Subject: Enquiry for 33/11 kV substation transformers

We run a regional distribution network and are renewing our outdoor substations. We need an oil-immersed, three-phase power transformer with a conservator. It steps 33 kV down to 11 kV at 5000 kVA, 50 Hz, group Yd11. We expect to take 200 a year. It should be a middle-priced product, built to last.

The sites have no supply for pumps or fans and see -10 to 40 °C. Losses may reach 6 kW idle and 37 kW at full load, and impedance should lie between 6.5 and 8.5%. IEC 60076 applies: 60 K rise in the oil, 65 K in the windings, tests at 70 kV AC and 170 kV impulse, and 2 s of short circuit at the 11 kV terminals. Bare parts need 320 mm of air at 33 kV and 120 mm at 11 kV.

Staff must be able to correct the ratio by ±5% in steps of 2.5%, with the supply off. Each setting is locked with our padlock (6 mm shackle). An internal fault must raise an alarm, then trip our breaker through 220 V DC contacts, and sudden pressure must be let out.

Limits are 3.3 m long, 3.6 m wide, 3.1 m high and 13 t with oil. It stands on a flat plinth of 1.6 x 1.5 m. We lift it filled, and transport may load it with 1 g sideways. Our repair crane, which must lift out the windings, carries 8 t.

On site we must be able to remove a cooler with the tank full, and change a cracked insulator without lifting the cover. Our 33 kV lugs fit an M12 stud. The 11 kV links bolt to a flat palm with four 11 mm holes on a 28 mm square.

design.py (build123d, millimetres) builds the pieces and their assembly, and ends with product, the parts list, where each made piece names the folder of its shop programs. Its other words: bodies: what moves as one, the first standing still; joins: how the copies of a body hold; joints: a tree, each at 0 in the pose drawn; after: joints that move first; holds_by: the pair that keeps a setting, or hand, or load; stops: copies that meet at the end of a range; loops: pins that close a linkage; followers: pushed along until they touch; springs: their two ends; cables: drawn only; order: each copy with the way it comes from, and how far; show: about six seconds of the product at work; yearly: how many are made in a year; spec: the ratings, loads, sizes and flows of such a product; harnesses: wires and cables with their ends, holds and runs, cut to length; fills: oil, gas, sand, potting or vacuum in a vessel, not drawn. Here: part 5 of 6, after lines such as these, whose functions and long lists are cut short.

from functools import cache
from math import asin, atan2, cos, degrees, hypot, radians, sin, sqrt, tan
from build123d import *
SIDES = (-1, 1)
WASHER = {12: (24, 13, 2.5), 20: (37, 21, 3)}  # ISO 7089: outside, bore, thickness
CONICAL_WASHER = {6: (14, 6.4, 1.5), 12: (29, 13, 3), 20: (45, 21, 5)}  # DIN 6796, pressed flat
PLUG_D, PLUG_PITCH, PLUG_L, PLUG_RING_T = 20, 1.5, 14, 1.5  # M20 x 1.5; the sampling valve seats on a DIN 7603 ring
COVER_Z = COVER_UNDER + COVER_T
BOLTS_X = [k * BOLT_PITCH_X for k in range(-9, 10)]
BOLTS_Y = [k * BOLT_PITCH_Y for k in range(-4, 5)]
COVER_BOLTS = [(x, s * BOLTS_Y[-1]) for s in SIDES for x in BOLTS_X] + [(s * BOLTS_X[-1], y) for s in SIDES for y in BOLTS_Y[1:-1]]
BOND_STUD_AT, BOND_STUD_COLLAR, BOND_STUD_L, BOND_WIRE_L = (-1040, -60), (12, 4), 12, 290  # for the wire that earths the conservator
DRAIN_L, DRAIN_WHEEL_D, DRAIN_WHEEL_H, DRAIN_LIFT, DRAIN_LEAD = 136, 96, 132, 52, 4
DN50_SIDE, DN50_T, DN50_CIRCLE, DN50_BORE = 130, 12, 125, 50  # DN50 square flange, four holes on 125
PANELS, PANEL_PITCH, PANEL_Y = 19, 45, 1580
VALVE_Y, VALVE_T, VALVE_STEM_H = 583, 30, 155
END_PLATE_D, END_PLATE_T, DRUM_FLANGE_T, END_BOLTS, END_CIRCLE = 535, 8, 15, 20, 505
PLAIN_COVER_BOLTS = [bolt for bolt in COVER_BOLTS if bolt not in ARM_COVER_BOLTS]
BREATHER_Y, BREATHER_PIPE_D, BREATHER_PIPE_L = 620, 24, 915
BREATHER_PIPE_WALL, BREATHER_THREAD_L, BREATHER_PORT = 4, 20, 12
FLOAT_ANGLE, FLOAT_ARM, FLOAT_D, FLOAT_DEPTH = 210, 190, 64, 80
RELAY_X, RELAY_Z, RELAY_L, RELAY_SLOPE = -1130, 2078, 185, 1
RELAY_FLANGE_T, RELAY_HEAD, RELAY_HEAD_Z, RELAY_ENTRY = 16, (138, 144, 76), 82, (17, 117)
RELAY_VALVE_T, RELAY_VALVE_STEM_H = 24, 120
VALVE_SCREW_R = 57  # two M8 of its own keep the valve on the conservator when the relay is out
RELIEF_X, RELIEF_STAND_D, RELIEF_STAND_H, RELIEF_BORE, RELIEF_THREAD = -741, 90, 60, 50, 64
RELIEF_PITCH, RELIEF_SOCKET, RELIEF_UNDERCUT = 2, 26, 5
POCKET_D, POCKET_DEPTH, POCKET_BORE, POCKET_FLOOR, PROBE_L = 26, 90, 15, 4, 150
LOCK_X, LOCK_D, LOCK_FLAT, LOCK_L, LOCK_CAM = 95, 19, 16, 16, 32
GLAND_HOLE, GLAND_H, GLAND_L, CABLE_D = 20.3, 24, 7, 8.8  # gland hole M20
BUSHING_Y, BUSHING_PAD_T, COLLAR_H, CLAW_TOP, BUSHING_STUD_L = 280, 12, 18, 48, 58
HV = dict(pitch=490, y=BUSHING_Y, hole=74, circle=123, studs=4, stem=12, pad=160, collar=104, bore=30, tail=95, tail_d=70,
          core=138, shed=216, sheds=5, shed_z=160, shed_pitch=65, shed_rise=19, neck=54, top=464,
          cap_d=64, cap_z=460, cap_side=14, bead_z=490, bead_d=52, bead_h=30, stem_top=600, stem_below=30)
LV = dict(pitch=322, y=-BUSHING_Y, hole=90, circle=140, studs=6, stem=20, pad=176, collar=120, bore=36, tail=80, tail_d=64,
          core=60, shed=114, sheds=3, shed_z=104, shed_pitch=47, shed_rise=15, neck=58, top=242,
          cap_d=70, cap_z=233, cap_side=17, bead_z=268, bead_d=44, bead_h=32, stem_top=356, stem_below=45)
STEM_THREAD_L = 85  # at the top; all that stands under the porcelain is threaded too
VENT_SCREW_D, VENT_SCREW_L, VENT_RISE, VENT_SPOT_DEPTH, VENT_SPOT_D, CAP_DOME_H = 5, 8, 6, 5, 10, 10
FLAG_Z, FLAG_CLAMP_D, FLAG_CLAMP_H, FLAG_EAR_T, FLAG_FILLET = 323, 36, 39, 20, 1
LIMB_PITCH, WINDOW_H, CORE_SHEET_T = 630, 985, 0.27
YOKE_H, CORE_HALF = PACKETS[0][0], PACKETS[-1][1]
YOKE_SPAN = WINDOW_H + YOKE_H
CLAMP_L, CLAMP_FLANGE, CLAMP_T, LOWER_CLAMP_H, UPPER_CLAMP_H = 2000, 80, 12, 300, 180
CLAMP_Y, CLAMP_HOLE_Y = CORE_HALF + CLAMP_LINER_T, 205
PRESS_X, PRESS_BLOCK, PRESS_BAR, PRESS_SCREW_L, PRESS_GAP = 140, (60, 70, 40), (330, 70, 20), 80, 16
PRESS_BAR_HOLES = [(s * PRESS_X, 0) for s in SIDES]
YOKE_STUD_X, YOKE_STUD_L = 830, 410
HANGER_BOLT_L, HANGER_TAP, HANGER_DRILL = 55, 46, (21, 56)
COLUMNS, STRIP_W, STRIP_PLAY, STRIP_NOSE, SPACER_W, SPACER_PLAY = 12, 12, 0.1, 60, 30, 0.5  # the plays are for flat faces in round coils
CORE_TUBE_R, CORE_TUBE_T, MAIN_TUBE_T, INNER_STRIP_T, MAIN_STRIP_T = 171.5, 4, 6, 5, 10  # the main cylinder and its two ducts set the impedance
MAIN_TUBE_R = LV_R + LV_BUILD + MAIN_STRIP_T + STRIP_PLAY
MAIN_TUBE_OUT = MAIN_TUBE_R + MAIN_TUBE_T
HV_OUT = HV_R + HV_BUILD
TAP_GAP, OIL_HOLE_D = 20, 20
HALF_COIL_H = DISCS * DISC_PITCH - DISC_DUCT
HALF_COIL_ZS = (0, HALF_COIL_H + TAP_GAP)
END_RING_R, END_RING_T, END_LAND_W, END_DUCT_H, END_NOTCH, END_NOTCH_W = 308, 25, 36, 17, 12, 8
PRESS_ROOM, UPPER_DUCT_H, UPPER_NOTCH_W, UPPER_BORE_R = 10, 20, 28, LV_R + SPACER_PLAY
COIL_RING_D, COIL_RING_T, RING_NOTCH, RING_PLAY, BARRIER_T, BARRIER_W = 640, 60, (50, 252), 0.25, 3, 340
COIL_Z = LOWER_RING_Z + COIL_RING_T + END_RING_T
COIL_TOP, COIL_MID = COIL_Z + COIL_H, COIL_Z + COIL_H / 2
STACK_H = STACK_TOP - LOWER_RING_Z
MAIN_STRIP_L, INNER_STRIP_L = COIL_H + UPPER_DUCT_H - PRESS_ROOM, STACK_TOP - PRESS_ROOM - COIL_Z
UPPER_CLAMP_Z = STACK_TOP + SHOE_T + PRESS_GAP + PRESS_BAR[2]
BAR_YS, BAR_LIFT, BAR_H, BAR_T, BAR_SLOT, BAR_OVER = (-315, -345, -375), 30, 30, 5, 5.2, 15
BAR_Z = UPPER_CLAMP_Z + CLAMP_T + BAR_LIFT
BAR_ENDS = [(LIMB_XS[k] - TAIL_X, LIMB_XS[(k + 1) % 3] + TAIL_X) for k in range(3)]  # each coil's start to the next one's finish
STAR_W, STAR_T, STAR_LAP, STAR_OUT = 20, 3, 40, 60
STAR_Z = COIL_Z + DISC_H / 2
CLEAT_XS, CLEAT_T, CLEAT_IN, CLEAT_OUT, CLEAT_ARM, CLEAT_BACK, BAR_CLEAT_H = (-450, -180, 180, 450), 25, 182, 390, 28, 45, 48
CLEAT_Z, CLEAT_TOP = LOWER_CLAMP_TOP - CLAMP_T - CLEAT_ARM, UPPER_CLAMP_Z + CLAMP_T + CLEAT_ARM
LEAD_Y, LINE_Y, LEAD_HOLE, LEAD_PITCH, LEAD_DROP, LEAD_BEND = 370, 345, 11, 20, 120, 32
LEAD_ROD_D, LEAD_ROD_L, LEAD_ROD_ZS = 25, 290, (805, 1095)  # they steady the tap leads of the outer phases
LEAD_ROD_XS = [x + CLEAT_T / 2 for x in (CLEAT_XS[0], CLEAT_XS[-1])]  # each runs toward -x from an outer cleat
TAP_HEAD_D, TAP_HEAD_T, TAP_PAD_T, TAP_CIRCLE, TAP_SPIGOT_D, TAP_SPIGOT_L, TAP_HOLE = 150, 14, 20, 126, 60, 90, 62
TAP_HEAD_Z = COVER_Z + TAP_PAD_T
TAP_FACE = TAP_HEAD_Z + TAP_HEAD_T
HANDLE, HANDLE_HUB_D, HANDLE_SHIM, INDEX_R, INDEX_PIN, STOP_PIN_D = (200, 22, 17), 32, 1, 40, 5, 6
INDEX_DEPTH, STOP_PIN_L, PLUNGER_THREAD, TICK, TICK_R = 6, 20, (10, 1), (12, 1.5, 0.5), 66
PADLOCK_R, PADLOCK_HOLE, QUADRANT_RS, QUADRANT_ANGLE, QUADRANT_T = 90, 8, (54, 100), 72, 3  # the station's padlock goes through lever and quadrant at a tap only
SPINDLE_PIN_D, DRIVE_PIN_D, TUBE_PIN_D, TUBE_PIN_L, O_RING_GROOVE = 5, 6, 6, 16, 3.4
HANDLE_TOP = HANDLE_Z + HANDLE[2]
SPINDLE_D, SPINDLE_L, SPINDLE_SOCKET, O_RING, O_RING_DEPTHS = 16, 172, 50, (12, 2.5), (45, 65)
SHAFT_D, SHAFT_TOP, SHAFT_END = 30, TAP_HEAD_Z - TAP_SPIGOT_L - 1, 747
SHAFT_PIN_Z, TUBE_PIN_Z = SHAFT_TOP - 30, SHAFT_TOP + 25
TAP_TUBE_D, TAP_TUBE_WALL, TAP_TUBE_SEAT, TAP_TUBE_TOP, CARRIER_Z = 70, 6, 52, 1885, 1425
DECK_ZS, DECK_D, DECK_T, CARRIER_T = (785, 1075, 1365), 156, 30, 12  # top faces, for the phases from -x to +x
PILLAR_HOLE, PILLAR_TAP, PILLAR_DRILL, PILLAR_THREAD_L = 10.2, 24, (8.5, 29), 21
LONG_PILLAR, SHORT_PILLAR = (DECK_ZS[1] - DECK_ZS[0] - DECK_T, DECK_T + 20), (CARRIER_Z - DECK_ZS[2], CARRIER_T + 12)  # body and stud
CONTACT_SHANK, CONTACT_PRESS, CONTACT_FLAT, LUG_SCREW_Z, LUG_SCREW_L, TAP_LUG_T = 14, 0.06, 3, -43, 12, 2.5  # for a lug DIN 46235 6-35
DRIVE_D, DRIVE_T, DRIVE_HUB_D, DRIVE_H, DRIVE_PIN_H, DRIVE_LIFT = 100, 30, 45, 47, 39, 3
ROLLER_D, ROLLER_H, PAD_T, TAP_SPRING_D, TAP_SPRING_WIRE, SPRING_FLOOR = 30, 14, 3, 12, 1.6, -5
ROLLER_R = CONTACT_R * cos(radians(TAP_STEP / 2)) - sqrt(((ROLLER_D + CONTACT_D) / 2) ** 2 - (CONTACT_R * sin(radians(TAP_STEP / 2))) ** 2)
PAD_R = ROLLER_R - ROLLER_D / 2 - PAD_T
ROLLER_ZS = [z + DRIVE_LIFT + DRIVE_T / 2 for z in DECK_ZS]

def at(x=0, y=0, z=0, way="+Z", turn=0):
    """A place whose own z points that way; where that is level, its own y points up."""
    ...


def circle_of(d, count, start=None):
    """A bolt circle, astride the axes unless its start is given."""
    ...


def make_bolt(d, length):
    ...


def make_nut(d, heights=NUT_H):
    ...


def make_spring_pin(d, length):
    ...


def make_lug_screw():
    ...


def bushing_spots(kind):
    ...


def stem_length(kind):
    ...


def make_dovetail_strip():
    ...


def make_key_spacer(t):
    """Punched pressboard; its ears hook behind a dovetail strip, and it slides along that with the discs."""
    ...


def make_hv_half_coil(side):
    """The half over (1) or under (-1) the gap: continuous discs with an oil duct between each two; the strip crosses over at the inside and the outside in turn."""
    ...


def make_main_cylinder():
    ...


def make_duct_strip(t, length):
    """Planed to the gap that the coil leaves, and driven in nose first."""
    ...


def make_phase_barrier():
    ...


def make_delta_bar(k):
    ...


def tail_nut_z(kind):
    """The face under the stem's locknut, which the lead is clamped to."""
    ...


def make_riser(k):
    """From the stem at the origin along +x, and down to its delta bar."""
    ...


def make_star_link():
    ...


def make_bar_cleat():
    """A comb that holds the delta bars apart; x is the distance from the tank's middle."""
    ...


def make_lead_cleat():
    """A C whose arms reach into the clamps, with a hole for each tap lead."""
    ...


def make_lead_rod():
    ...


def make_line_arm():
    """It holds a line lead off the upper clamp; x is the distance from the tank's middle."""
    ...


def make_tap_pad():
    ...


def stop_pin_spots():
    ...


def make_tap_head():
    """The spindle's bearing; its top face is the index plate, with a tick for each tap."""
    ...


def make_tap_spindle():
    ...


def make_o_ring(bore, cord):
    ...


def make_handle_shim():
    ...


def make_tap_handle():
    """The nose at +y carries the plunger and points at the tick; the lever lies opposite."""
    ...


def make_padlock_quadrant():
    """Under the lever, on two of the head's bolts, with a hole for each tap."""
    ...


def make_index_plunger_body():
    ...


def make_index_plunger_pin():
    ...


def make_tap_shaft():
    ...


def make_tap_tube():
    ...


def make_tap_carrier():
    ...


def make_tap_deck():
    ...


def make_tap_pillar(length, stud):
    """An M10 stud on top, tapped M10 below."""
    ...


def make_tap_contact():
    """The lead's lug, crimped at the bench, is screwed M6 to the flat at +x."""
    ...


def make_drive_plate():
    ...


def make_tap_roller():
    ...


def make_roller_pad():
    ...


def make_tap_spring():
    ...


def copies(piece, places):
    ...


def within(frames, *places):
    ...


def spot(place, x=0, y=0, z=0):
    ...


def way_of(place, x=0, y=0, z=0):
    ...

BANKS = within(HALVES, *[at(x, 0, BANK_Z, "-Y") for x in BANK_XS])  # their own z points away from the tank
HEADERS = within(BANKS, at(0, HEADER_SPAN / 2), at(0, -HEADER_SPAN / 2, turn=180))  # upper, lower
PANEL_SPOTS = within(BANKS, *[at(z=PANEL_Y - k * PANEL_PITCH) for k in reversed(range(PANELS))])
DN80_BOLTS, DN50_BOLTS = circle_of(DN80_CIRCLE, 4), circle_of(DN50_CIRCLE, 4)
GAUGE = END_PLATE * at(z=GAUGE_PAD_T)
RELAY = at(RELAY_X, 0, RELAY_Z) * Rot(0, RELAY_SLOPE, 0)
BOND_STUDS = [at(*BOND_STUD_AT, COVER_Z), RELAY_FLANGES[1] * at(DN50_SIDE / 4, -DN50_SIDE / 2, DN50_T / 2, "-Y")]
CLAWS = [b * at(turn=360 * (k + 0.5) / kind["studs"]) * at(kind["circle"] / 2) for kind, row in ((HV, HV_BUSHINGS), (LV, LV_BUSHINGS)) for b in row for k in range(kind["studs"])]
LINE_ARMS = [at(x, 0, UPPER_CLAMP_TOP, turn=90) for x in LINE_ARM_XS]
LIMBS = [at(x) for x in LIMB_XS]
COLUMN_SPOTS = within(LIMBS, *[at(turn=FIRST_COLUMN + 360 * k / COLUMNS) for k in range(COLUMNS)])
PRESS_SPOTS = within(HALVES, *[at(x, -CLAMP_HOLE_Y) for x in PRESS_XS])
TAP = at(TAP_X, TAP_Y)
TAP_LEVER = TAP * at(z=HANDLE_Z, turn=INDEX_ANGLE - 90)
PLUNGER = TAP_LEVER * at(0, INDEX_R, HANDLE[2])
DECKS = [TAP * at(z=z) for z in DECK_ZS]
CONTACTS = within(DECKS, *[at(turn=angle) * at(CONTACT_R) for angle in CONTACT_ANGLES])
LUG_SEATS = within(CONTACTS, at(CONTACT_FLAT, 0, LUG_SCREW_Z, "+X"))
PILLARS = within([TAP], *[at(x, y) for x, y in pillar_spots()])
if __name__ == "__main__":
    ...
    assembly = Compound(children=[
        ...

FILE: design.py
        *copies(make_duct_strip(MAIN_STRIP_T, MAIN_STRIP_L), within(COLUMN_SPOTS, at(MAIN_TUBE_R - STRIP_PLAY - MAIN_STRIP_T / 2, 0, COIL_Z, turn=180))),  # Duct strip
        *copies(make_main_cylinder(), within(LIMBS, at(z=COIL_Z - END_NOTCH))),  # Main cylinder
        *copies(make_dovetail_strip(), within(COLUMN_SPOTS, at(MAIN_TUBE_OUT, 0, COIL_Z))),  # Dovetail strip
        *copies(make_key_spacer(TAP_GAP), within(COLUMN_SPOTS, at(MAIN_TUBE_OUT, 0, COIL_Z + HALF_COIL_H))),  # Key spacer
        *copies(make_hv_half_coil(-1), within(LIMBS, at(z=COIL_Z + HALF_COIL_ZS[0]))),  # HV half winding
        *copies(make_hv_half_coil(1), within(LIMBS, at(z=COIL_Z + HALF_COIL_ZS[1]))),  # Upper HV half winding
        *copies(make_phase_barrier(), [at((s * LIMB_PITCH - BARRIER_T) / 2, 0, COIL_MID, "+X") for s in SIDES]),  # Phase barrier
        at(sum(BAR_ENDS[0]) / 2, BAR_YS[0], BAR_Z) * make_delta_bar(0),  # Delta bar a-1
        at(sum(BAR_ENDS[1]) / 2, BAR_YS[1], BAR_Z) * make_delta_bar(1),  # Delta bar b-1
        at(sum(BAR_ENDS[2]) / 2, BAR_YS[2], BAR_Z) * make_delta_bar(2),  # Delta bar c-1
        at(*bushing_spots(LV)[0], tail_nut_z(LV), turn=-90) * make_riser(0),  # Riser a-1
        at(*bushing_spots(LV)[1], tail_nut_z(LV), turn=-90) * make_riser(1),  # Riser b-1
        at(*bushing_spots(LV)[2], tail_nut_z(LV), turn=-90) * make_riser(2),  # Riser c-1
        at(STAR_LAP / 2, -HV_OUT - STAR_OUT, STAR_Z, "-Y") * make_star_link(),  # Star link-1
        *copies(make_bar_cleat(), [at(x, 0, UPPER_CLAMP_Z + CLAMP_T, "-X") for x in CLEAT_XS[1:3]]),  # Bar cleat
        *copies(make_bolt(10, 60), [at(x, -CLAMP_HOLE_Y, UPPER_CLAMP_Z + CLAMP_T + BAR_CLEAT_H) for x in CLEAT_XS[1:3]]),  # Bar cleat bolt
        *copies(make_lead_cleat(), [at(x, 0, CLEAT_Z, "+X") for x in CLEAT_XS]),  # Lead cleat
        *copies(make_bolt(10, 40), [at(x, CLAMP_HOLE_Y, z, way) for z, way in ((CLEAT_Z, "-Z"), (CLEAT_TOP, "+Z")) for x in CLEAT_XS]),  # Lead cleat bolt
        *copies(make_lead_rod(), [at(x, LEAD_Y, z, "-X") for x, z in zip(LEAD_ROD_XS, LEAD_ROD_ZS)]),  # Lead rod
        *copies(make_line_arm(), LINE_ARMS),  # Line arm
        *copies(make_bolt(10, 35), within(LINE_ARMS, at(CLAMP_HOLE_Y, 0, CLEAT_T))),  # Line arm bolt

        TAP * at(z=COVER_Z) * make_tap_pad(),  # Tap pad-1
        TAP * at(z=TAP_HEAD_Z) * make_tap_head(),  # Tap head-1

        TAP * at(z=TAP_FACE) * make_padlock_quadrant(),  # Padlock quadrant-1
        *copies(make_bolt(8, 30), [TAP * at(x, y, TAP_FACE + QUADRANT_T * (x > 0)) for x, y in circle_of(TAP_CIRCLE, 4)]),  # Tap head bolt
        *copies(make_spring_pin(STOP_PIN_D, STOP_PIN_L), [TAP * at(x, y, TAP_FACE - STOP_PIN_L / 2) for x, y in stop_pin_spots()]),  # Stop pin
        TAP * at(z=HANDLE_TOP) * make_tap_spindle(),  # Tap spindle-1
        *copies(make_o_ring(*O_RING), [TAP * at(z=HANDLE_TOP - depth) for depth in O_RING_DEPTHS]),  # Spindle seal
        TAP * at(z=TAP_FACE) * make_handle_shim(),  # Handle shim-1
        TAP_LEVER * make_tap_handle(),  # Tap handle-1
        *copies(make_spring_pin(SPINDLE_PIN_D, SHAFT_D), within([TAP_LEVER * at(z=HANDLE[2] / 2), TAP * at(z=SHAFT_PIN_Z)], at(-SHAFT_D / 2, way="+X"))),  # Spindle pin
        PLUNGER * make_index_plunger_body(),  # Index plunger body-1
        PLUNGER * make_index_plunger_pin(),  # Index plunger pin-1
        TAP * at(z=SHAFT_END) * make_tap_shaft(),  # Tap shaft-1
        TAP * at(z=CARRIER_Z) * make_tap_tube(),  # Tap tube-1
        *copies(make_spring_pin(TUBE_PIN_D, TUBE_PIN_L), within([TAP], at(-TAP_TUBE_D / 2, 0, TUBE_PIN_Z, "+X"), at(TAP_TUBE_D / 2, 0, TUBE_PIN_Z, "-X"))),  # Tube pin
        TAP * at(z=CARRIER_Z) * make_tap_carrier(),  # Tap carrier-1
        *copies(make_tap_deck(), within(DECKS, at(z=-DECK_T))),  # Tap deck
        *copies(make_tap_pillar(*LONG_PILLAR), [p * at(z=z) for z in DECK_ZS[:2] for p in PILLARS]),  # Long pillar
        *copies(make_tap_pillar(*SHORT_PILLAR), within(PILLARS, at(z=DECK_ZS[2]))),  # Short pillar
        *copies(make_bolt(10, 50), within(PILLARS, at(z=DECK_ZS[0] - DECK_T, way="-Z"))),  # Pillar bolt
        *copies(make_nut(10), within(PILLARS, at(z=CARRIER_Z + CARRIER_T))),  # Pillar nut
        *copies(make_tap_contact(), CONTACTS),  # Tap contact
        *copies(make_lug_screw(), within(LUG_SEATS, at(z=TAP_LUG_T))),  # Lug screw
        *copies(make_drive_plate(), within(DECKS, at(z=DRIVE_LIFT))),  # Drive plate
        *copies(make_spring_pin(DRIVE_PIN_D, DRIVE_HUB_D), within(DECKS, at(-DRIVE_HUB_D / 2, 0, DRIVE_LIFT + DRIVE_PIN_H, "+X"))),  # Drive pin
        *copies(make_tap_roller(), [TAP * at(0, ROLLER_R, z) for z in ROLLER_ZS]),  # Tap roller
        *copies(make_roller_pad(), [TAP * at(0, PAD_R, z, "+Y") for z in ROLLER_ZS]),  # Roller pad
        *copies(make_tap_spring(), [TAP * at(0, SPRING_FLOOR, z, "+Y") for z in ROLLER_ZS]),  # Tap spring
    ])


# ======== Pieces, joins and order
PAINT, GLAZE, BRIGHT = "#8d99ad paint", "#3b201d glaze", "stainless steel"
STEEL, STAINLESS, COPPER, BRASS, WOOD, GRP = "mild steel S235", "stainless steel 304", "copper ETP", "brass C360", "densified wood", "G10 laminate"
STRONG_STEEL = "structural steel S355"
PHASES = "abc"


def made(material, finish, *names, **more):
    return {name: {"folder": name.lower().replace(" ", "_"), "material": material, "finish": finish, **more} for name in names}


def standard(part, *names, **more):
    return {name: {"bought": part, **more} for name in names}


def unit(part, *pieces):
    """The pieces (name, material, finish, grams, threads ...) of one bought unit."""
    return {name: {"bought": part, "material": material, "finish": finish, "grams": grams, **({"threads": threads} if threads else {})} for name, material, finish, grams, *threads in pieces}


def spring_pin(name, d, length):
    return unit(f"slotted spring pin ISO 8752 {d} x {length}, heavy duty", (name, "spring steel", "oiled spring steel", round(0.0037 * d * d * length, 1)))


def thread(male, d, pitch, start, end, place=at()):
    return {"male": male, "d": d, "pitch": pitch, "from": spot(place, z=start), "to": spot(place, z=end)}


def washer_screw(name, length, washer="plain washer, ISO 10644", sizes=WASHER):
    return unit(f"hexagon screw M12 x {length}, class 8.8, with a captive {washer}", (name, "zinc steel", "zinc steel", round(23 + 0.75 * length), thread(True, 12, 1.75, 0, sizes[12][2] - length)))


def stem_threads(kind, pitch):
    return [thread(True, kind["stem"], pitch, 0, kind["stem_below"]), thread(True, kind["stem"], pitch, stem_length(kind), stem_length(kind) - STEM_THREAD_L)]


def pad_threads(kind):
    return [thread(False, 10, 1.5, BUSHING_PAD_T, 0, at(x, y)) for x, y in circle_of(kind["circle"], kind["studs"])]


def flange_threads(length, t):
    return [thread(False, 12, 1.75, 0, t, at(s * length / 2, way=way) * at(x, y)) for s, way in ((-1, "+X"), (1, "-X")) for x, y in DN50_BOLTS]


PIECES = {
    **made(STEEL, PAINT, "Tank floor", "Front wall", "Rear wall", "Skid channel", "Skid web", "Side rim", "End rim", "Side stop bar", "End stop bar",
           "Hook pad", "Wall ring", "Floor pin", "Radiator stub", "Radiator flange", "Drain pipe",
           "Drain flange", "Drain blank", "Sample boss", "Rating bracket", "Tag bracket", "Thermometer bracket", "Box bracket",
           "Cover", "Cover lug", "Cable rail", "Arm pad", "Relief stand", "Thermometer pocket", "Tap pad",
           "Header", "Header cap", "Radiator strap", "Brace tab", "Radiator eye", "Plug boss", "Radiator brace",
           "Long drum shell", "Short drum shell", "Drum back", "Drum flange", "Drum end plate", "Drum lug", "Drum pad", "Drum foot", "Saddle plate",
           "Saddle arm", "Gauge pad", "Drum rail", "Tie bridge", "Cover pipe", "Drum pipe", "Cover pipe flange", "Drum pipe flange"),
    **made(STEEL, PAINT, "Breather pipe", threads=[thread(True, BREATHER_PIPE_D, PLUG_PITCH, 0, BREATHER_THREAD_L)]),
    **made(STEEL, PAINT, "Hanger bar"),
    **made(STEEL, PAINT, "Hanger post", threads=[thread(False, 24, 3, 0, HANGER_TAP)]),
    **made(STEEL, "steel", "Hanger shim"),
    **made(STEEL, PAINT, "HV pad", threads=pad_threads(HV)),
    **made(STEEL, PAINT, "LV pad", threads=pad_threads(LV)),
    **made(STRONG_STEEL, PAINT, "Side stiffener", "End stiffener", "Lifting hook"),
    **made("steel DC01", PAINT, "Panel half"),
    **made(STEEL, "light grey paint", "Core foot"),
    **made(STRONG_STEEL, "light grey paint", "Lower clamp", "Upper clamp", "Lower rib", "Upper rib", "Flitch plate", "Flitch pin", "Press shoe"),
    **made(STRONG_STEEL, "light grey paint", "Press bar", threads=[thread(False, 20, 2.5, PRESS_BAR[2], 0, at(x, y)) for x, y in PRESS_BAR_HOLES]),
    **made(STAINLESS, BRIGHT, "Earth boss", "Rating plate", "Tag plate", "Box body", "Box frame", "Box roof", "Box ear", "Box door", "Lock keeper", "Tap spindle", "Tap handle", "Padlock quadrant"),
    **made("rubber NBR", "black rubber", "Cover gasket", "Relief gasket", "Radiator gasket", "Drum gasket", "Gauge gasket", "Pipe gasket", "HV gasket", "LV gasket",
           "HV stem seal", "LV stem seal", "HV cap gasket", "LV cap gasket", "Foot pad"),
    **made("rubber PU", "black rubber", "HV collar cushion", "LV collar cushion"),  # 90 Shore A, for the claws' narrow noses
    **made("foam", "black rubber", "Door seal"),
    **made("porcelain", GLAZE, "HV porcelain", "LV porcelain", "HV top ring", "LV top ring"),
    **made(BRASS, "nickel-plated", "HV cap", "LV cap"),
    **made(BRASS, "brass", "HV stem collar", "LV stem collar", "Roller pad"),
    **made("brass CC754S", "brass", "Tap head"),
    **made("aluminium 6061-T6", "aluminium", "Bushing claw"),
    **made(COPPER, "tin", "HV stem", threads=stem_threads(HV, 1.75)),
    **made(COPPER, "tin", "LV stem", threads=stem_threads(LV, 2.5)),
    **made("brass CC754S", "tin", "Terminal flag", threads=[thread(False, LV["stem"], 2.5, 0, FLAG_CLAMP_H)]),
    **made("grain-oriented electrical steel", "dark grey steel", "Core yoke", "Upper core yoke", "Outer core limb", "Middle core limb"),
    **made("copper winding", "copper", *[f"LV winding {phase}" for phase in PHASES], "HV half winding", "Upper HV half winding"),
    **made("insulation winding", "pressboard", "Core cylinder", "Main cylinder", "HV stem tube"),
    **made("insulation winding", "#b9b36a plastic", "Limb band", "Lower yoke band", "Upper yoke band"),  # resin-bonded glass tape
    **made("pressboard", "pressboard", "Foot liner", "Flitch liner", "Phase barrier", "HV stem cushion", "LV stem cushion"),
    **made("laminated pressboard", "pressboard", "Clamp liner", "Duct strip", "Inner duct strip", "End ring", "Upper end ring", "Dovetail strip", "Key spacer"),
    **made(WOOD, "beech", "Limb slat", "Press block", "Press ring", "Upper press ring", "Bar cleat", "Lead cleat", "Lead rod", "Line arm"),
    **made(COPPER, "copper", "Star link", *[f"Delta bar {phase}" for phase in PHASES]),
    **made(COPPER, "tin", "Core earth strap", "Cover bond", *[f"Riser {phase}" for phase in PHASES]),
    **made(COPPER, "silver", "Tap roller", "Tap contact"),
    **made(GRP, "#b9b36a plastic", "Tap shaft", "Tap deck", "Tap carrier", "Drive plate"),
    **made("filament-wound GRP", "#b9b36a plastic", "Tap tube"),
    **{name: made(GRP, "#b9b36a plastic", name, threads=[thread(False, 10, 1.5, 0, PILLAR_TAP), thread(True, 10, 1.5, length + stud, length + stud - PILLAR_THREAD_L)])[name]
       for name, (length, stud) in (("Long pillar", LONG_PILLAR), ("Short pillar", SHORT_PILLAR))},
    **made("PTFE", "white plastic", "Handle shim"),
    **made("spring steel", "steel", "Tap spring"),

    **standard("ISO4017 M16x65", "Cover bolt", finish=PAINT),
    **standard("ISO4017 M16x80", "Long cover bolt", finish=PAINT),
    **standard("ISO4032 M16", "Saddle nut", finish=PAINT),
    **standard("ISO4017 M16x40", "Saddle bolt", finish=PAINT),
    **standard("ISO4017 M16x45", "Radiator bolt"),
    **standard("ISO4017 M16x30", "Foot bolt"),
    **washer_screw("Earth bolt", 20),
    **washer_screw("Arm bolt", 25, "conical washer, zinc flake coated, DIN 6900-5", CONICAL_WASHER),
    **standard("ISO4017 M12x30", "Drain bolt", "Short relay bolt", finish=PAINT),
    **standard("ISO4017 M12x60", "Long relay bolt", finish=PAINT),
    **washer_screw("Brace bolt", 30),
    **standard("ISO4032 M12", "Brace nut"),
    **standard("ISO4017 M10x20", "Drum bolt", finish=PAINT),
    **standard("ISO4017 M10x12", "Strap bolt"),
    **standard("ISO4017 M10x35", "Line arm bolt"),
    **standard("ISO4017 M10x40", "Lead cleat bolt"),
    **standard("ISO4017 M10x60", "Bar cleat bolt"),
    **standard("ISO4032 M10", "Claw nut", finish="yellow zinc steel"),
    **standard("ISO4017 M10x50", "Pillar bolt", material="PA6-GF30", finish="white plastic"),
    **standard("ISO4032 M10", "Pillar nut", material="PA6-GF30", finish="white plastic"),
    **standard("ISO4017 M8x20", "Box bolt", "Gauge bolt", "Flag bolt"),
    **standard("ISO4017 M8x30", "Tap head bolt", "Relay valve screw"),
    **standard("ISO4032 M8", "Box nut"),
    **standard("ISO4017 M5x10", "Thermometer screw"),
    **standard("ISO4032 M5", "Stud nut"),
    **standard("ISO7089 M12", "HV washer", material="brass", finish="nickel-plated"),
    **standard("ISO7089 M20", "LV washer", material="brass", finish="nickel-plated"),
    **standard("ISO4032 M12", "HV nut", "HV lead nut", material="brass", finish="nickel-plated"),
    **standard("ISO4032 M20", "LV nut", "LV lead nut", material="brass", finish="nickel-plated"),
    **standard("ISO4035 M12", "HV locknut", material="brass", finish="brass"),
    **standard("ISO4035 M20", "LV locknut", material="brass", finish="brass"),
    **standard(f"ISO4017 M20x{PRESS_SCREW_L}", "Press screw"),
    **standard("ISO4032 M20", "Press locknut"),
    **standard("ISO4032 M24", "Yoke nut"),
    **standard(f"ROD M10x{BUSHING_STUD_L}", "Claw stud"),
    **standard(f"ROD M24x{YOKE_STUD_L}", "Yoke stud"),
    **standard(f"ISO4017 M24x{HANGER_BOLT_L}", "Hanger bolt", material="steel, class 8.8"),  # tightened to 600 N m
    **standard("RIVET 3x4", "Plate rivet"),
    **standard("ORING 12x2.5", "Spindle seal", material="rubber NBR"),

    **spring_pin("Stop pin", STOP_PIN_D, STOP_PIN_L), **spring_pin("Tube pin", TUBE_PIN_D, TUBE_PIN_L),
    **spring_pin("Spindle pin", SPINDLE_PIN_D, SHAFT_D), **spring_pin("Drive pin", DRIVE_PIN_D, DRIVE_HUB_D),
    **unit("conical spring washer DIN 6796 for M12", ("HV lead washer", "spring steel", "zinc steel", 12)),
    **unit("conical spring washer DIN 6796 for M20", ("LV lead washer", "spring steel", "zinc steel", 49)),
    **unit("slotted vent screw M5 x 8 with a seal under its head", ("Vent screw", "brass", "nickel-plated", 2.6, thread(True, VENT_SCREW_D, 0.8, 0, -VENT_SCREW_L))),
    **made("phosphor bronze", "bronze", "HV cap contact", "LV cap contact", flexible=True),
    **unit(f"hexagon screw M6 x {LUG_SCREW_L} with a captive conical washer, DIN 6900-5", ("Lug screw", "zinc steel", "zinc steel", 6, thread(True, 6, 1, -1, -LUG_SCREW_L))),
    **unit(f"earthing weld stud M6 x {BOND_STUD_L} with collar, stainless", ("Bond stud", STAINLESS, BRIGHT, 6, thread(True, 6, 1, BOND_STUD_COLLAR[1], BOND_STUD_COLLAR[1] + BOND_STUD_L))),
    **unit("flange nut M6, serrated, stainless, DIN 6923", ("Bond nut", STAINLESS, BRIGHT, 3.3, thread(False, 6, 1, 0, 6))),
    **unit("flange nut M16, smooth, class 8, zinc plated, DIN 6923", ("Cover nut", "steel, class 8", PAINT, 51.94, thread(False, 16, 2, 0, 16))),
    **unit("weld stud M5 x 12, drawn arc, stainless", ("Weld stud", STAINLESS, BRIGHT, 1.8, thread(True, 5, 0.8, 1, 12))),
    **unit("flange nut M5, serrated, stainless, DIN 6923", ("Earth nut", STAINLESS, BRIGHT, 1.8, thread(False, 5, 0.8, 0, 5))),
    **unit("screw plug DIN910 M20x1.5, steel, hexagon head 19, with an NBR seal let into its collar", ("Screw plug", STEEL, PAINT, 66.8, thread(True, PLUG_D, 1.5, -2.25, -PLUG_L))),
    **unit("flat sealing ring DIN 7603 20 x 24 x 1.5, copper, for M20", ("Sealing ring", "copper", "copper", 1.8)),
    **unit("oil sampling valve M20x1.5 with dust cap", ("Sample valve", "brass", PAINT, 520, thread(True, PLUG_D, 1.5, -2, -PLUG_L))),
    **unit("flanged gate valve DN50 for transformer oil, rising stem, square flanges with four M12 on 125",
           ("Drain valve body", "cast iron", PAINT, 7000, *flange_threads(DRAIN_L, DN50_T), thread(False, 12, DRAIN_LEAD, 27 + DRAIN_LIFT, 106)),
           ("Drain handwheel", STEEL, "#9c2a20 paint", 450, thread(True, 12, DRAIN_LEAD, 27, 110)), ("Drain gate", "brass", "brass", 260)),
    **unit("radiator butterfly valve DN80 with a neck to weld on, four M16 on 160, packed spindle",
           ("Radiator valve body", STEEL, PAINT, 3900, *[thread(False, 16, 2, VALVE_T / 2, -VALVE_T / 2, at(x, y)) for x, y in DN80_BOLTS]), ("Radiator valve disc", STEEL, PAINT, 480)),
    **unit("butterfly valve DN50, plate type, tapped for two retaining screws, packed spindle",
           ("Relay valve body", STEEL, PAINT, 2700, *[thread(False, 8, 1.25, -RELAY_VALVE_T / 2, RELAY_VALVE_T / 2, at(s * VALVE_SCREW_R)) for s in SIDES]), ("Relay valve disc", STEEL, PAINT, 300)),
    **unit("pressure relief valve DN50, 35 kPa, M64x2, with flag", ("Relief valve body", STAINLESS, BRIGHT, 2400, thread(True, RELIEF_THREAD, RELIEF_PITCH, -2, -22)),
           ("Relief disc", STAINLESS, BRIGHT, 320), ("Relief spring", "spring steel", "steel", 80)),
    **unit("gas relay DN50, two floats, alarm and trip contacts 250 V 2 A",
           ("Gas relay case", "aluminium A356", PAINT, 7500, *flange_threads(RELAY_L, RELAY_FLANGE_T),
            thread(False, PLUG_D, 1.5, 0, 12, at(RELAY_ENTRY[0], -RELAY_HEAD[1] / 2 - 3, RELAY_ENTRY[1], "+Y"))),
           ("Alarm float", "PA6", "black plastic", 25), ("Trip float", "PA6", "black plastic", 30)),
    **unit("blanking plug M20x1.5", ("Relay entry plug", "PA6", "#5c1c2a plastic", 6, thread(True, PLUG_D, 1.5, 0, -9))),
    **unit("magnetic oil level gauge, dial 112, with float swinging 150 degrees, low and high contacts 250 V 1 A",
           ("Level gauge case", "aluminium A356", "aluminium", 2400), ("Level dial", "aluminium 5052-H32", "white paint", 26), ("Level glass", "glass", "clear", 85),
           ("Level pointer", STAINLESS, "black", 120, thread(False, 6, 1, -10, 10, at(0, 0, -FLOAT_DEPTH, "+X")))),
    **unit("ball float 64 on an M6 arm, stainless", ("Level float", STAINLESS, BRIGHT, 70, thread(True, 6, 1, 0, 20))),  # it comes with the gauge
    **unit("silica gel breather 1 kg with oil cup, M24x1.5", ("Breather head", "aluminium A356", PAINT, 520, thread(False, BREATHER_PIPE_D, 1.5, 18, 0)),
           ("Breather jar", "glass", "clear", 1700), ("Breather cup", "aluminium A356", PAINT, 560)),
    **unit("dial thermometer 0-120 C with capillary, two contacts 250 V 3 A", ("Thermometer case", "aluminium A380", "#6f7c9c paint", 2400),
           ("Thermometer dial", "aluminium 5052-H32", "white paint", 60), ("Thermometer glass", "glass", "clear", 160), ("Thermometer knob", STAINLESS, BRIGHT, 10)),
    **unit(f"thermometer probe 14 x {PROBE_L}, M20x1.5, on the capillary", ("Thermometer probe", "brass", "nickel-plated", 240, thread(True, PLUG_D, 1.5, 0, -PLUG_L))),  # sold in one with the thermometer
    **unit("index plunger M10x1, pin 5, travel 5, no rest position", ("Index plunger body", "zinc steel", "zinc steel", 10, thread(True, *PLUNGER_THREAD, -1, -17)),
           ("Index plunger pin", "steel pin, blackened, with a pa6 knob", "black", 10)),
    **unit("stainless lift-off hinge to weld on, barrel 10, 50 long, pin 6", ("Hinge pin half", STAINLESS, BRIGHT, 19), ("Hinge socket half", STAINLESS, BRIGHT, 10.6)),
    **unit(f"cabinet lock M19 for a 1.5 door, tongue {LOCK_CAM}, with two keys", ("Lock barrel", "zinc die-cast", "chrome", 17.6, thread(True, LOCK_D, 1, 0, -LOCK_L)),
           ("Lock plug", "zinc die-cast", "zinc steel", 26), ("Lock nut", "zinc steel", "zinc steel", 3.2, thread(False, LOCK_D, 1, 0, 3))),
    **unit("nickel-plated gland M20x1.5 for 6 to 12 mm cable, IP68, with locknut", ("Cable gland", "brass", "nickel-plated", 47, thread(True, PLUG_D, 1.5, 0, -GLAND_L)),
           ("Gland nut", "brass", "nickel-plated", 3.6, thread(False, PLUG_D, 1.5, 0, 3))),
    **unit("tubular cable lug 35 mm2 for M12, DIN 46235", ("Line lug", "copper", "tin", 30)),
    **unit("DIN rail 35 x 7.5, slotted, 160 long", ("Terminal rail", "zinc steel", "zinc steel", 55)),
    **unit("rail terminal 4 mm2 32 A", ("Rail terminal", "PA6-GF30 V0", "light grey plastic", 8.7)),
    **unit("protective earth rail terminal 4 mm2, its foot clamps the rail", ("Earth terminal", "PA6-GF30 V0", "#8fb52e plastic", 13)),
    **unit("rail end stop clip, 9.5 wide", ("Rail end stop", "PA6-GF30 V0", "dark grey plastic", 12)),
}


def batch(name, count, k=0):
    """The k-th run of so many copies of a piece."""
    return [f"{name}-{k * count + i + 1}" for i in range(count)]


def join(kind, firsts, seconds):
    """Each of the first copies to its share of the second ones."""
    firsts, seconds = ([c] if isinstance(c, str) else c for c in (firsts, seconds))
    return [[a, seconds[i * len(seconds) // len(firsts)], kind] for i, a in enumerate(firsts)]


def there_and_back(name):
    """The copies on the three limbs, as they follow each other along the front and back along the rear."""
    return batch(name, 3) + batch(name, 3)[::-1]


WALLS = ["Front wall-1", "Rear wall-1"]
SHELLS = ["Long drum shell-1", "Short drum shell-1"]
PORTS, STRIPS = len(HEADERS), len(COLUMN_SPOTS)
LV_COILS, DELTA_BARS = ([f"{name} {p}-1" for p in PHASES] for name in ("LV winding", "Delta bar"))
HALF_PANELS = batch("Panel half", 2 * len(PANEL_SPOTS))
ON_COVER = [*batch("Cover lug", 4), *batch("Arm pad", 2), *batch("HV pad", 3), *batch("LV pad", 3),
            "Cable rail-1", "Tap pad-1", "Relief stand-1", "Thermometer pocket-1", "Cover pipe-1", "Earth boss-5", "Bond stud-1"]
ON_DOOR = ["Box door-1", "Lock barrel-1", "Lock nut-1", "Weld stud-4", "Earth nut-2", *batch("Hinge socket half", 2)]
ON_END_WALL = ["Drain pipe-1", "Sample boss-1", "Rating bracket-1", "Tag bracket-1", "Thermometer bracket-1"]

# Steel is arc welded, the panels' seams and lands resistance welded. What holds oil is welded tight all round, a pad in its bore too;
# the butt welds of rims and stop bars are chamfered and dressed flush. Beads and chamfers aren't drawn
WELDS = [
    (WALLS, "Tank floor-1"), WALLS, (batch("Skid channel", 4) + batch("Floor pin", 2), "Tank floor-1"), *[(batch("Skid web", 4), batch("Skid channel", 4)[k::2]) for k in range(2)],
    (batch("Side rim", 2), WALLS), (batch("End rim", 2), WALLS), (batch("End rim", 2), WALLS[::-1]),
    (batch("Side stop bar", 2), batch("Side rim", 2)), (batch("End stop bar", 2), batch("End rim", 2)),
    (batch("Side stiffener", 4), WALLS), (batch("End stiffener", 4), WALLS), (batch("End stiffener", 4), WALLS[::-1]),
    *[(batch(f"End {name}", count, end), batch(f"Side {name}", count, side)) for name, count in (("rim", 1), ("stop bar", 1), ("stiffener", 2)) for end in range(2) for side in range(2)],
    (batch("Hook pad", 4), WALLS), (batch("Lifting hook", 4), batch("Hook pad", 4)), (batch("Lifting hook", 4), batch("Side rim", 2)), (batch("Lifting hook", 4), batch("Side stiffener", 4)[1::2]),
    (batch("Wall ring", 6), WALLS), (batch("Earth boss", 2), WALLS[0]), ("Earth boss-3", WALLS[1]), ("Earth boss-4", "Side rim-2"),
    (batch("Radiator stub", PORTS), WALLS), (batch("Radiator valve body", PORTS), batch("Radiator stub", PORTS)),
    (ON_END_WALL, WALLS[0]), (batch("Box bracket", 2), WALLS[0]), (batch("Box bracket", 2), WALLS[1]), ("Drain flange-1", "Drain pipe-1"),
    (ON_COVER + batch("Hanger bar", 2), "Cover-1"), (batch("Hanger post", 4), 2 * batch("Hanger bar", 2)), ("Cover pipe flange-1", "Cover pipe-1"),
    (HALF_PANELS[::2], HALF_PANELS[1::2]), (HALF_PANELS, batch("Header", PORTS)[::2]), (HALF_PANELS, batch("Header", PORTS)[1::2]),
    *[(batch("Panel half", 2 * PANELS, b)[::2], strap) for b in range(len(BANKS)) for strap in batch("Radiator strap", 6, b)],
    *[(batch(name, PORTS), batch("Header", PORTS)) for name in ("Header cap", "Brace tab", "Plug boss")],
    (batch("Radiator flange", PORTS), batch("Header", PORTS)), (batch("Radiator eye", len(BANKS)), batch("Header", PORTS)[::2]),
    SHELLS, (["Drum flange-1", "Drum pipe-1", "Drum rail-1"], SHELLS[0]), (["Drum back-1", "Breather pipe-1", "Plug boss-13"], SHELLS[1]), ("Plug boss-14", "Drum back-1"),
    (batch("Drum lug", 2), SHELLS), (batch("Drum pad", 2), SHELLS), (batch("Drum foot", 2), batch("Drum pad", 2)), (["Drum pipe flange-1", "Tie bridge-2"], "Drum pipe-1"),
    (batch("Saddle arm", 2), batch("Saddle plate", 2)), (["Gauge pad-1", "Tie bridge-1"], "Drum end plate-1"), ("Bond stud-2", "Drum pipe flange-1"),
    (["Box frame-1", "Box roof-1"] + batch("Box ear", 2) + batch("Weld stud", 3), "Box body-1"), (["Lock keeper-1"] + batch("Hinge pin half", 2), "Box frame-1"),
    (batch("Hinge socket half", 2) + ["Weld stud-4"], "Box door-1"),
    *[(batch(name, 6), batch("Lower clamp", 2)) for name in ("Lower rib", "Flitch plate")],
    *[(batch(name, 6), batch("Upper clamp", 2)) for name in ("Upper rib", "Press bar")], (batch("Flitch pin", 6), batch("Upper rib", 6)),
]
# Glue places insulation and seals until the screws press them; the tap carrier, the lead rods and the stem tubes are bonded with epoxy.
# Strips are glued to their cylinders, and cylinders and barriers to the lower rings only, so that the coils and the upper rings can settle.
GLUED = [
    (batch("Foot liner", 2), batch("Core foot", 2)), (batch("Clamp liner", 4), batch("Lower clamp", 2) + batch("Upper clamp", 2)),
    (batch("Flitch liner", 6), batch("Flitch plate", 6)), (batch("Limb slat", 12), batch("Limb band", 3)),
    (batch("Press block", 12), there_and_back("Press ring")), (batch("Lead rod", 2), ["Lead cleat-1", "Lead cleat-4"]),
    (batch("End ring", 3), batch("Press ring", 3)), (batch("Upper end ring", 3), batch("Upper press ring", 3)),
    (batch("Core cylinder", 3), batch("Press ring", 3)), (batch("Main cylinder", 3), batch("End ring", 3)),
    (batch("Inner duct strip", STRIPS), batch("Core cylinder", 3)), (batch("Duct strip", STRIPS), batch("Main cylinder", 3)),
    (batch("Dovetail strip", STRIPS), batch("Main cylinder", 3)), (batch("HV stem tube", 3), batch("HV stem", 3)), (batch("Foot pad", 4), "Tank floor-1"),
    (batch("Phase barrier", 2), "Press ring-2"), ("Tap carrier-1", "Tap tube-1"), ("Door seal-1", "Box frame-1"),
    (batch("Side rim", 2) + batch("End rim", 2), "Cover gasket-1"),
    *[(batch(f"{side} collar cushion", 3), batch(f"{side} porcelain", 3)) for side in ("HV", "LV")],
]
BRAZED = [
    (LV_COILS, DELTA_BARS), (LV_COILS[1:] + LV_COILS[:1], DELTA_BARS), ([f"Riser {p}-1" for p in PHASES], DELTA_BARS),
    (batch("HV half winding", 3), "Star link-1"),
    *[(batch(f"{side} stem collar", 3), batch(f"{side} stem", 3)) for side in ("HV", "LV")],
]
SEALED = [("Breather head-1", "Breather pipe-1")]
# The core hums: what is screwed in the oil without a locknut or a spring washer takes thread locker, and so do the claws' studs.
LOCKED = [
    (batch("Foot bolt", 4), 2 * batch("Core foot", 2)), (batch("Yoke nut", 8), 2 * batch("Yoke stud", 4)),
    (batch("Hanger bolt", 4), batch("Hanger post", 4)),
    (batch("Lead cleat bolt", 8), ["Lower clamp-2", "Upper clamp-2"]), (batch("Line arm bolt", 3), "Upper clamp-2"), (batch("Bar cleat bolt", 2) + ["Strap bolt-1"], "Upper clamp-1"),
    (batch("Pillar bolt", 3) + batch("Long pillar", 6), batch("Long pillar", 6) + batch("Short pillar", 3)),
    (batch("Pillar nut", 3), batch("Short pillar", 3)),
    (batch("Claw stud", len(CLAWS)), [pad for side, kind in (("HV", HV), ("LV", LV)) for pad in batch(f"{side} pad", 3) for _ in range(kind["studs"])]),
]
PRESSED = [(batch("Stop pin", 2) + batch("Tube pin", 2), "Tap head-1"), (batch("Spindle pin", 2), "Tap spindle-1"), (batch("Drive pin", 3), "Tap shaft-1"),
           (batch("Tap contact", len(CONTACTS)), batch("Tap deck", 3))]
CLAMPED = [(batch("Rail end stop", 2), "Terminal rail-1")]
TIED = [(batch("Limb band", 3), ["Outer core limb-2", "Middle core limb-1", "Outer core limb-1"]), (there_and_back("Limb band"), batch("Flitch plate", 6)),
        *[(batch(f"{level} yoke band", 2), held) for level, yoke in (("Lower", "Core yoke-1"), ("Upper", "Upper core yoke-1")) for held in (yoke, *batch(f"{level} clamp", 2))]]
JOINS = [j for kind, pairs in (("weld", WELDS), ("glue", GLUED + SEALED + LOCKED), ("solder", BRAZED), ("press", PRESSED), ("clamp", CLAMPED), ("tie", TIED))
         for a, b in pairs for j in join(kind, a, b)]

TOP, BELOW, FRONT, REAR, LEFT, RIGHT = [0, 0, 1], [0, 0, -1], [0, -1, 0], [0, 1, 0], [-1, 0, 0], [1, 0, 0]


def put(names, *moves):
    """A step: the copies, and the ways with their lengths that lead from their place outward."""
    step = {"put": [names] if isinstance(names, str) else names}
    if len(moves) == 2:
        return {**step, "from": moves[0], "travel": moves[1]}
    return {**step, "path": [[v * far for v in way] for way, far in zip(moves[::2], moves[1::2])]} if moves else step


def group(name, *steps):
    return {"group": name, "steps": list(steps)}


def both_sides(name, count, travel, ways=(FRONT, REAR)):
    return [put(batch(name, count, k), way, travel) for k, way in enumerate(ways)]


def tank_steps():
    return group(
        "tank", put("Tank floor-1"), put(batch("Floor pin", 2), TOP, 80), put(batch("Skid channel", 4), BELOW, 60), put(batch("Skid web", 4), BELOW, 200),
        put(WALLS[0], TOP, 100), put(WALLS[1], REAR, 10, TOP, 1800),
        *both_sides("Side stiffener", 2, 100), *both_sides("End stiffener", 2, 150, (RIGHT, LEFT)),
        put(batch("Side rim", 2), TOP, 60), put(batch("End rim", 2), TOP, 60), put(batch("Side stop bar", 2), TOP, 60), put(batch("End stop bar", 2), TOP, 60),
        *both_sides("Hook pad", 2, 150), *both_sides("Lifting hook", 2, 150), *both_sides("Wall ring", 3, 300), put(batch("Earth boss", 2), FRONT, 300), put("Earth boss-3", REAR, 300),
        put("Earth boss-4", BELOW, 40, REAR, 100), *both_sides("Radiator stub", 6, 300),
        *[put([f"Radiator valve body-{n}", f"Radiator valve disc-{n}"], way_of(header, z=1), 100) for n, header in enumerate(HEADERS, 1)],
        put(ON_END_WALL + batch("Box bracket", 2), RIGHT, 150), put("Drain flange-1", RIGHT, 100))


def bank_steps(b):
    out, upper, lower = way_of(BANKS[b], z=1), 2 * b + 1, 2 * b + 2
    steps = [put(batch("Header", 2, b))]
    for k in range(b * PANELS, (b + 1) * PANELS):
        outer, inner = batch("Panel half", 2, k)
        steps += [group(f"panel {k + 1}", put(inner), put(outer, out, 20)), put(f"@panel {k + 1}", out, ((b + 1) * PANELS - k) * PANEL_PITCH + 20)]
    for n, way in ((upper, TOP), (lower, BELOW)):
        steps.append(put([f"Brace tab-{n}", f"Plug boss-{n}"], way, 150))
    return group(f"bank {b + 1}", *steps, put(f"Radiator eye-{b + 1}", TOP, 150), put(batch("Header cap", 2, b), out, 40),
                 put(batch("Radiator flange", 2, b), way_of(BANKS[b], z=-1), 40),
                 *[put(batch("Radiator strap", 3, 2 * b + k), way_of(BANKS[b], x=s), 40) for k, s in enumerate(SIDES)])


def in_place(names, how):
    return {**put(names), "in_place": how}


def clamp_steps(level):
    """Both frames of a yoke are welded and lined aside, laid against the core, and drawn tight."""
    name, steps = ("Lower", "Upper")[level], []
    for k, (out, inward) in enumerate(((FRONT, REAR), (REAR, FRONT))):
        frame = f"{name.lower()} frame {k + 1}"
        if level:
            welded, liners = [put(batch("Flitch pin", 3, k), out, 100), put(batch("Press bar", 3, k), BELOW, 60)], []
        else:
            welded, liners = [put(batch("Flitch plate", 3, k), inward, 60)], batch("Flitch liner", 3, k)
        steps += [group(f"lined {frame}", group(frame, put(f"{name} clamp-{k + 1}"), put(batch(f"{name} rib", 3, k), out, 100), *welded), put(f"@{frame}"),
                        put([f"Clamp liner-{2 * level + k + 1}", *liners], inward, 60)), put(f"@lined {frame}", out, 25, TOP, YOKE_SPAN + YOKE_H)]
    if level:
        steps += [put("Core earth strap-1", TOP, 150), put("Strap bolt-1", TOP, 150)]
    return [*steps, put(batch("Yoke stud", 2, level), FRONT, 600), put(batch("Yoke nut", 2, level), FRONT, 250), put(batch("Yoke nut", 2, 2 + level), REAR, 250),
            in_place(batch(f"{name} yoke band", 2), "wound")]


def coil_steps(k):
    """The coils leave the winding bench with their tails, dried and sized to one height. They are nested with a whole duct's clearance, which the strips then wedge;
    the upper rings are passed over the tails and slid back to the middle. The set goes on its limb in the same way, and its strips are driven in through the rings' bore."""
    n, phase = k + 1, PHASES[k]
    outer = group(f"outer coil {phase}", put(f"Main cylinder-{n}"), put(batch("Dovetail strip", COLUMNS, k), TOP, STACK_H), in_place(f"HV half winding-{n}", "wound"),
                  put(batch("Key spacer", COLUMNS, k), TOP, STACK_H), in_place(f"Upper HV half winding-{n}", "wound"))
    nest = group(f"coils {phase}", outer, put(f"@outer coil {phase}"), put(LV_COILS[k], TOP, STACK_H), put(batch("Duct strip", COLUMNS, k), TOP, STACK_H),
                 put(f"Upper end ring-{n}", TOP, UPPER_DUCT_H, FRONT, 200, TOP, 300), put(f"Upper press ring-{n}", TOP, 1, FRONT, 200, TOP, 300))
    return [nest, put(f"@coils {phase}", TOP, YOKE_SPAN), put(batch("Inner duct strip", COLUMNS, k), TOP, YOKE_SPAN)]


def active_steps():
    screws = [step for n in range(1, len(PRESS_SPOTS) + 1) for step in (group(f"press screw {n}", put(f"Press screw-{n}"), put(f"Press locknut-{n}", BELOW, PRESS_SCREW_L)),
                                                                       put(f"@press screw {n}", TOP, 56, way_of(PRESS_SPOTS[n - 1], y=-1), 250))]
    return [put(batch("Core foot", 2)), put(batch("Foot liner", 2), TOP, 40), put("Core yoke-1", TOP, 100), put(batch("Outer core limb", 2) + ["Middle core limb-1"], TOP, 400),
            *clamp_steps(0), *[put(batch("Foot bolt", 2, k), TOP, 40, way, 200) for k, way in enumerate((FRONT, REAR))], in_place(batch("Limb band", 3), "wound"),
            *[put(names, TOP, YOKE_SPAN) for names in (batch("Press block", 12), batch("Press ring", 3), batch("Limb slat", 12))],
            in_place(batch("Core cylinder", 3), "wound"), put(batch("End ring", 3), TOP, YOKE_SPAN), *[step for k in range(3) for step in coil_steps(k)],
            *[put(names, TOP, YOKE_SPAN) for names in (batch("Phase barrier", 2), batch("Press shoe", 12))], put("Upper core yoke-1", TOP, 400), *clamp_steps(1), *screws,
            put(batch("Bar cleat", 2), FRONT, 250), put(batch("Bar cleat bolt", 2), TOP, 80, FRONT, 250),
            put([f"Delta bar {p}-1" for p in PHASES], TOP, 300), put("Star link-1", FRONT, 150),
            put(batch("Lead cleat", 4), REAR, 250), put(batch("Lead cleat bolt", 4), BELOW, 60, REAR, 250), put(batch("Lead cleat bolt", 4, 1), TOP, 60, REAR, 250),
            put("Lead rod-1", LEFT, 40, REAR, 100), put("Lead rod-2", RIGHT, LEAD_ROD_L + 10, REAR, 100),
            put(batch("Line arm", 3), TOP, 150), put(batch("Line arm bolt", 3), TOP, 150), put(batch("Hanger shim", 4), TOP, 150)]


def cage_steps():
    steps = [put("Tap shaft-1")]
    for k in reversed(range(3)):
        n, far = k + 1, DECK_ZS[k] - SHAFT_END + 100
        steps += [put(f"Drive plate-{n}", BELOW, far), put(f"Drive pin-{n}", RIGHT, 120),
                  *[put(f"{name}-{n}", REAR, 120) for name in ("Tap spring", "Roller pad", "Tap roller")],
                  group(f"deck {n}", put(f"Tap deck-{n}"), put(batch("Tap contact", 6, k), TOP, 60)), put(f"@deck {n}", BELOW, far)]
        if k == 2:
            steps.append(put(batch("Short pillar", 3), TOP, 520))
        steps.append(put(batch("Long pillar", 3, k - 1) if k else batch("Pillar bolt", 3), BELOW, far))
    return group("tap cage", *steps, put("Tap carrier-1", TOP, 460), put(batch("Pillar nut", 3), TOP, 460), put("Tap tube-1", TOP, 460))


def bushing_steps(side, k):
    n = k + 1
    nuts = [f"{side} {name}-{3 * level + n}" for level in range(3 if side == "HV" else 1) for name in ("washer", "nut")]
    below, vent = (["stem tube", "locknut"], n) if side == "HV" else (["locknut"], 3 + n)
    steps = [group(f"{side} conductor {n}", put(f"{side} stem-{n}"), *[put(f"{side} {name}-{n}", TOP, 200) for name in ("stem collar", "stem cushion")],
                   *[put(f"{side} {name}-{n}", BELOW, 600) for name in below]), put(f"@{side} conductor {n}"),
             put(f"{side} porcelain-{n}", TOP, 800), put(f"{side} cap gasket-{n}", TOP, 160),
             group(f"{side} cap {n}", put(f"{side} cap-{n}"), put(f"{side} cap contact-{n}", TOP, 20), put(f"Vent screw-{vent}", FRONT, 30)),
             *[put(copy, TOP, 160) for copy in (f"@{side} cap {n}", f"{side} stem seal-{n}", f"{side} top ring-{n}", *nuts)]]
    if side == "LV":
        steps += [put(f"Terminal flag-{n}", TOP, 60), put(batch("Flag bolt", 2, k), FRONT, 100)]
    return [group(f"{side} bushing {n}", *steps), put(f"@{side} bushing {n}", TOP, 800)]


def cover_steps():
    return group(
        "cover", put("Cover-1"), put(ON_COVER, TOP, 200), put(batch("Hanger bar", 2), BELOW, 200), put(batch("Hanger post", 4), BELOW, 200),
        put("Cover pipe flange-1", way_of(RELAY, x=-1), 150),
        put(batch("Claw stud", len(CLAWS)), TOP, 300), put(batch("HV gasket", 3) + batch("LV gasket", 3) + ["Gauge gasket-2"], TOP, 300),
        group("tap head", put("Tap head-1"), put(batch("Stop pin", 2), TOP, 40),
              group("spindle", put("Tap spindle-1"), put("Spindle seal-2", TOP, 80), put("Spindle seal-1", TOP, 60), put("Handle shim-1", TOP, 40),
                    put("Tap handle-1", TOP, 40), put("Spindle pin-1", REAR, 50)),
              put("@spindle", TOP, 200), put(["Index plunger body-1", "Index plunger pin-1"], TOP, 40)),
        put("@tap head", TOP, 400), put("Padlock quadrant-1", RIGHT, 140, TOP, 300), put(batch("Tap head bolt", 4), TOP, 300),
        cage_steps(), put("@tap cage", BELOW, 200), put("Tube pin-1", LEFT, 40, REAR, 250), put(["Tube pin-2", "Spindle pin-2"], RIGHT, 60, REAR, 250),
        *[step for side in ("HV", "LV") for k in range(3) for step in bushing_steps(side, k)],
        in_place(batch("HV collar cushion", 3) + batch("LV collar cushion", 3), "opened"),
        *[put(f"{name}-{n}", TOP, lift, way_of(claw, x=1), 80, TOP, 650) for name, lift in (("Bushing claw", 23), ("Claw nut", 11)) for n, claw in enumerate(CLAWS, 1)])

def cover_nut_steps():
    nuts, long, short = batch("Cover nut", len(PLAIN_COVER_BOLTS)), len(BOLTS_X), len(BOLTS_Y) - 2
    return [put(nuts[:long], BELOW, 32, FRONT, 60, TOP, 200), put(nuts[long:2 * long], BELOW, 32, REAR, 60, TOP, 200),
            put(nuts[2 * long:-short], BELOW, 32, LEFT, 100), put(nuts[-short:], BELOW, 32, RIGHT, 200)]


def conservator_steps():
    along = way_of(RELAY, x=1)
    return [
        *[step for k, way in enumerate((REAR, FRONT)) for step in (group(f"saddle {k + 1}", put(f"Saddle plate-{k + 1}"), put(f"Saddle arm-{k + 1}", way, 60)), put(f"@saddle {k + 1}", TOP, 700))],
        *[put(batch(name, count, k), TOP, lift, way, 45, TOP, 700) for name, count, lift in (("Arm bolt", 2, 30), ("Long cover bolt", 1, 85))
          for k, way in enumerate((REAR, FRONT))],
        put(batch("Cover nut", len(COVER_BOLTS))[-2:], BELOW, 32, LEFT, 600),
        group("conservator", put(SHELLS[0]), put("Drum pipe-1", BELOW, 60), put("Drum pipe flange-1", along, 150), put("Bond stud-2", BELOW, 30), put("Tie bridge-2", REAR, 60), put(SHELLS[1], REAR, 60),
              put("Drum flange-1", FRONT, 40), put(batch("Drum lug", 2), TOP, 80), put("Drum rail-1", LEFT, 80), put(batch("Drum pad", 2), BELOW, 400), put(batch("Drum foot", 2), BELOW, 400),
              put(["Breather pipe-1", "Plug boss-13"], BELOW, 700), put("Drum back-1", REAR, 40), put("Plug boss-14", REAR, 40),
              group("end plate", put("Drum end plate-1"), put(["Gauge pad-1", "Tie bridge-1"], FRONT, 40), put("Gauge gasket-1", FRONT, 40),
                    put(["Level gauge case-1", "Level dial-1", "Level glass-1", "Level pointer-1"], FRONT, 120),
                    put("Level float-1", way_of(GAUGE * at(turn=FLOAT_ANGLE), x=1), 300),
                    *[put(batch("Gauge bolt", 2, k), FRONT, 30, way, 260) for k, way in enumerate((TOP, BELOW))]),
              put("Drum gasket-1", FRONT, 40), put("@end plate", FRONT, 150), put(batch("Drum bolt", END_BOLTS), FRONT, 200),
              put("Screw plug-13", BELOW, 60), put("Screw plug-14", REAR, 60),
              put("Pipe gasket-5", along, 200), put(["Relay valve body-1", "Relay valve disc-1"], along, 200), put(batch("Relay valve screw", 2), way_of(RELAY, x=-1), 35, FRONT, 100),
              *[put(names, along, 200) for names in ("Pipe gasket-4", ["Gas relay case-1", "Alarm float-1", "Trip float-1"], "Pipe gasket-3")],
              put("Relay entry plug-1", FRONT, 30), *[put(bolt, way_of(RELAY, x=-1), 70) for bolt in batch("Long relay bolt", 4)]),
        put("@conservator", TOP, 800), *both_sides("Saddle bolt", 2, 60),
        *[put(batch("Saddle nut", 2, k), way, 60, BELOW, 150, LEFT, 500) for k, way in enumerate((REAR, FRONT))],
        put(batch("Short relay bolt", 4), along, 40), *[put(f"Bond nut-{n}", way_of(stud, z=1), 20, FRONT, 150) for n, stud in enumerate(BOND_STUDS, 1)],
        put(["Breather head-1", "Breather jar-1", "Breather cup-1"], BELOW, 40)]
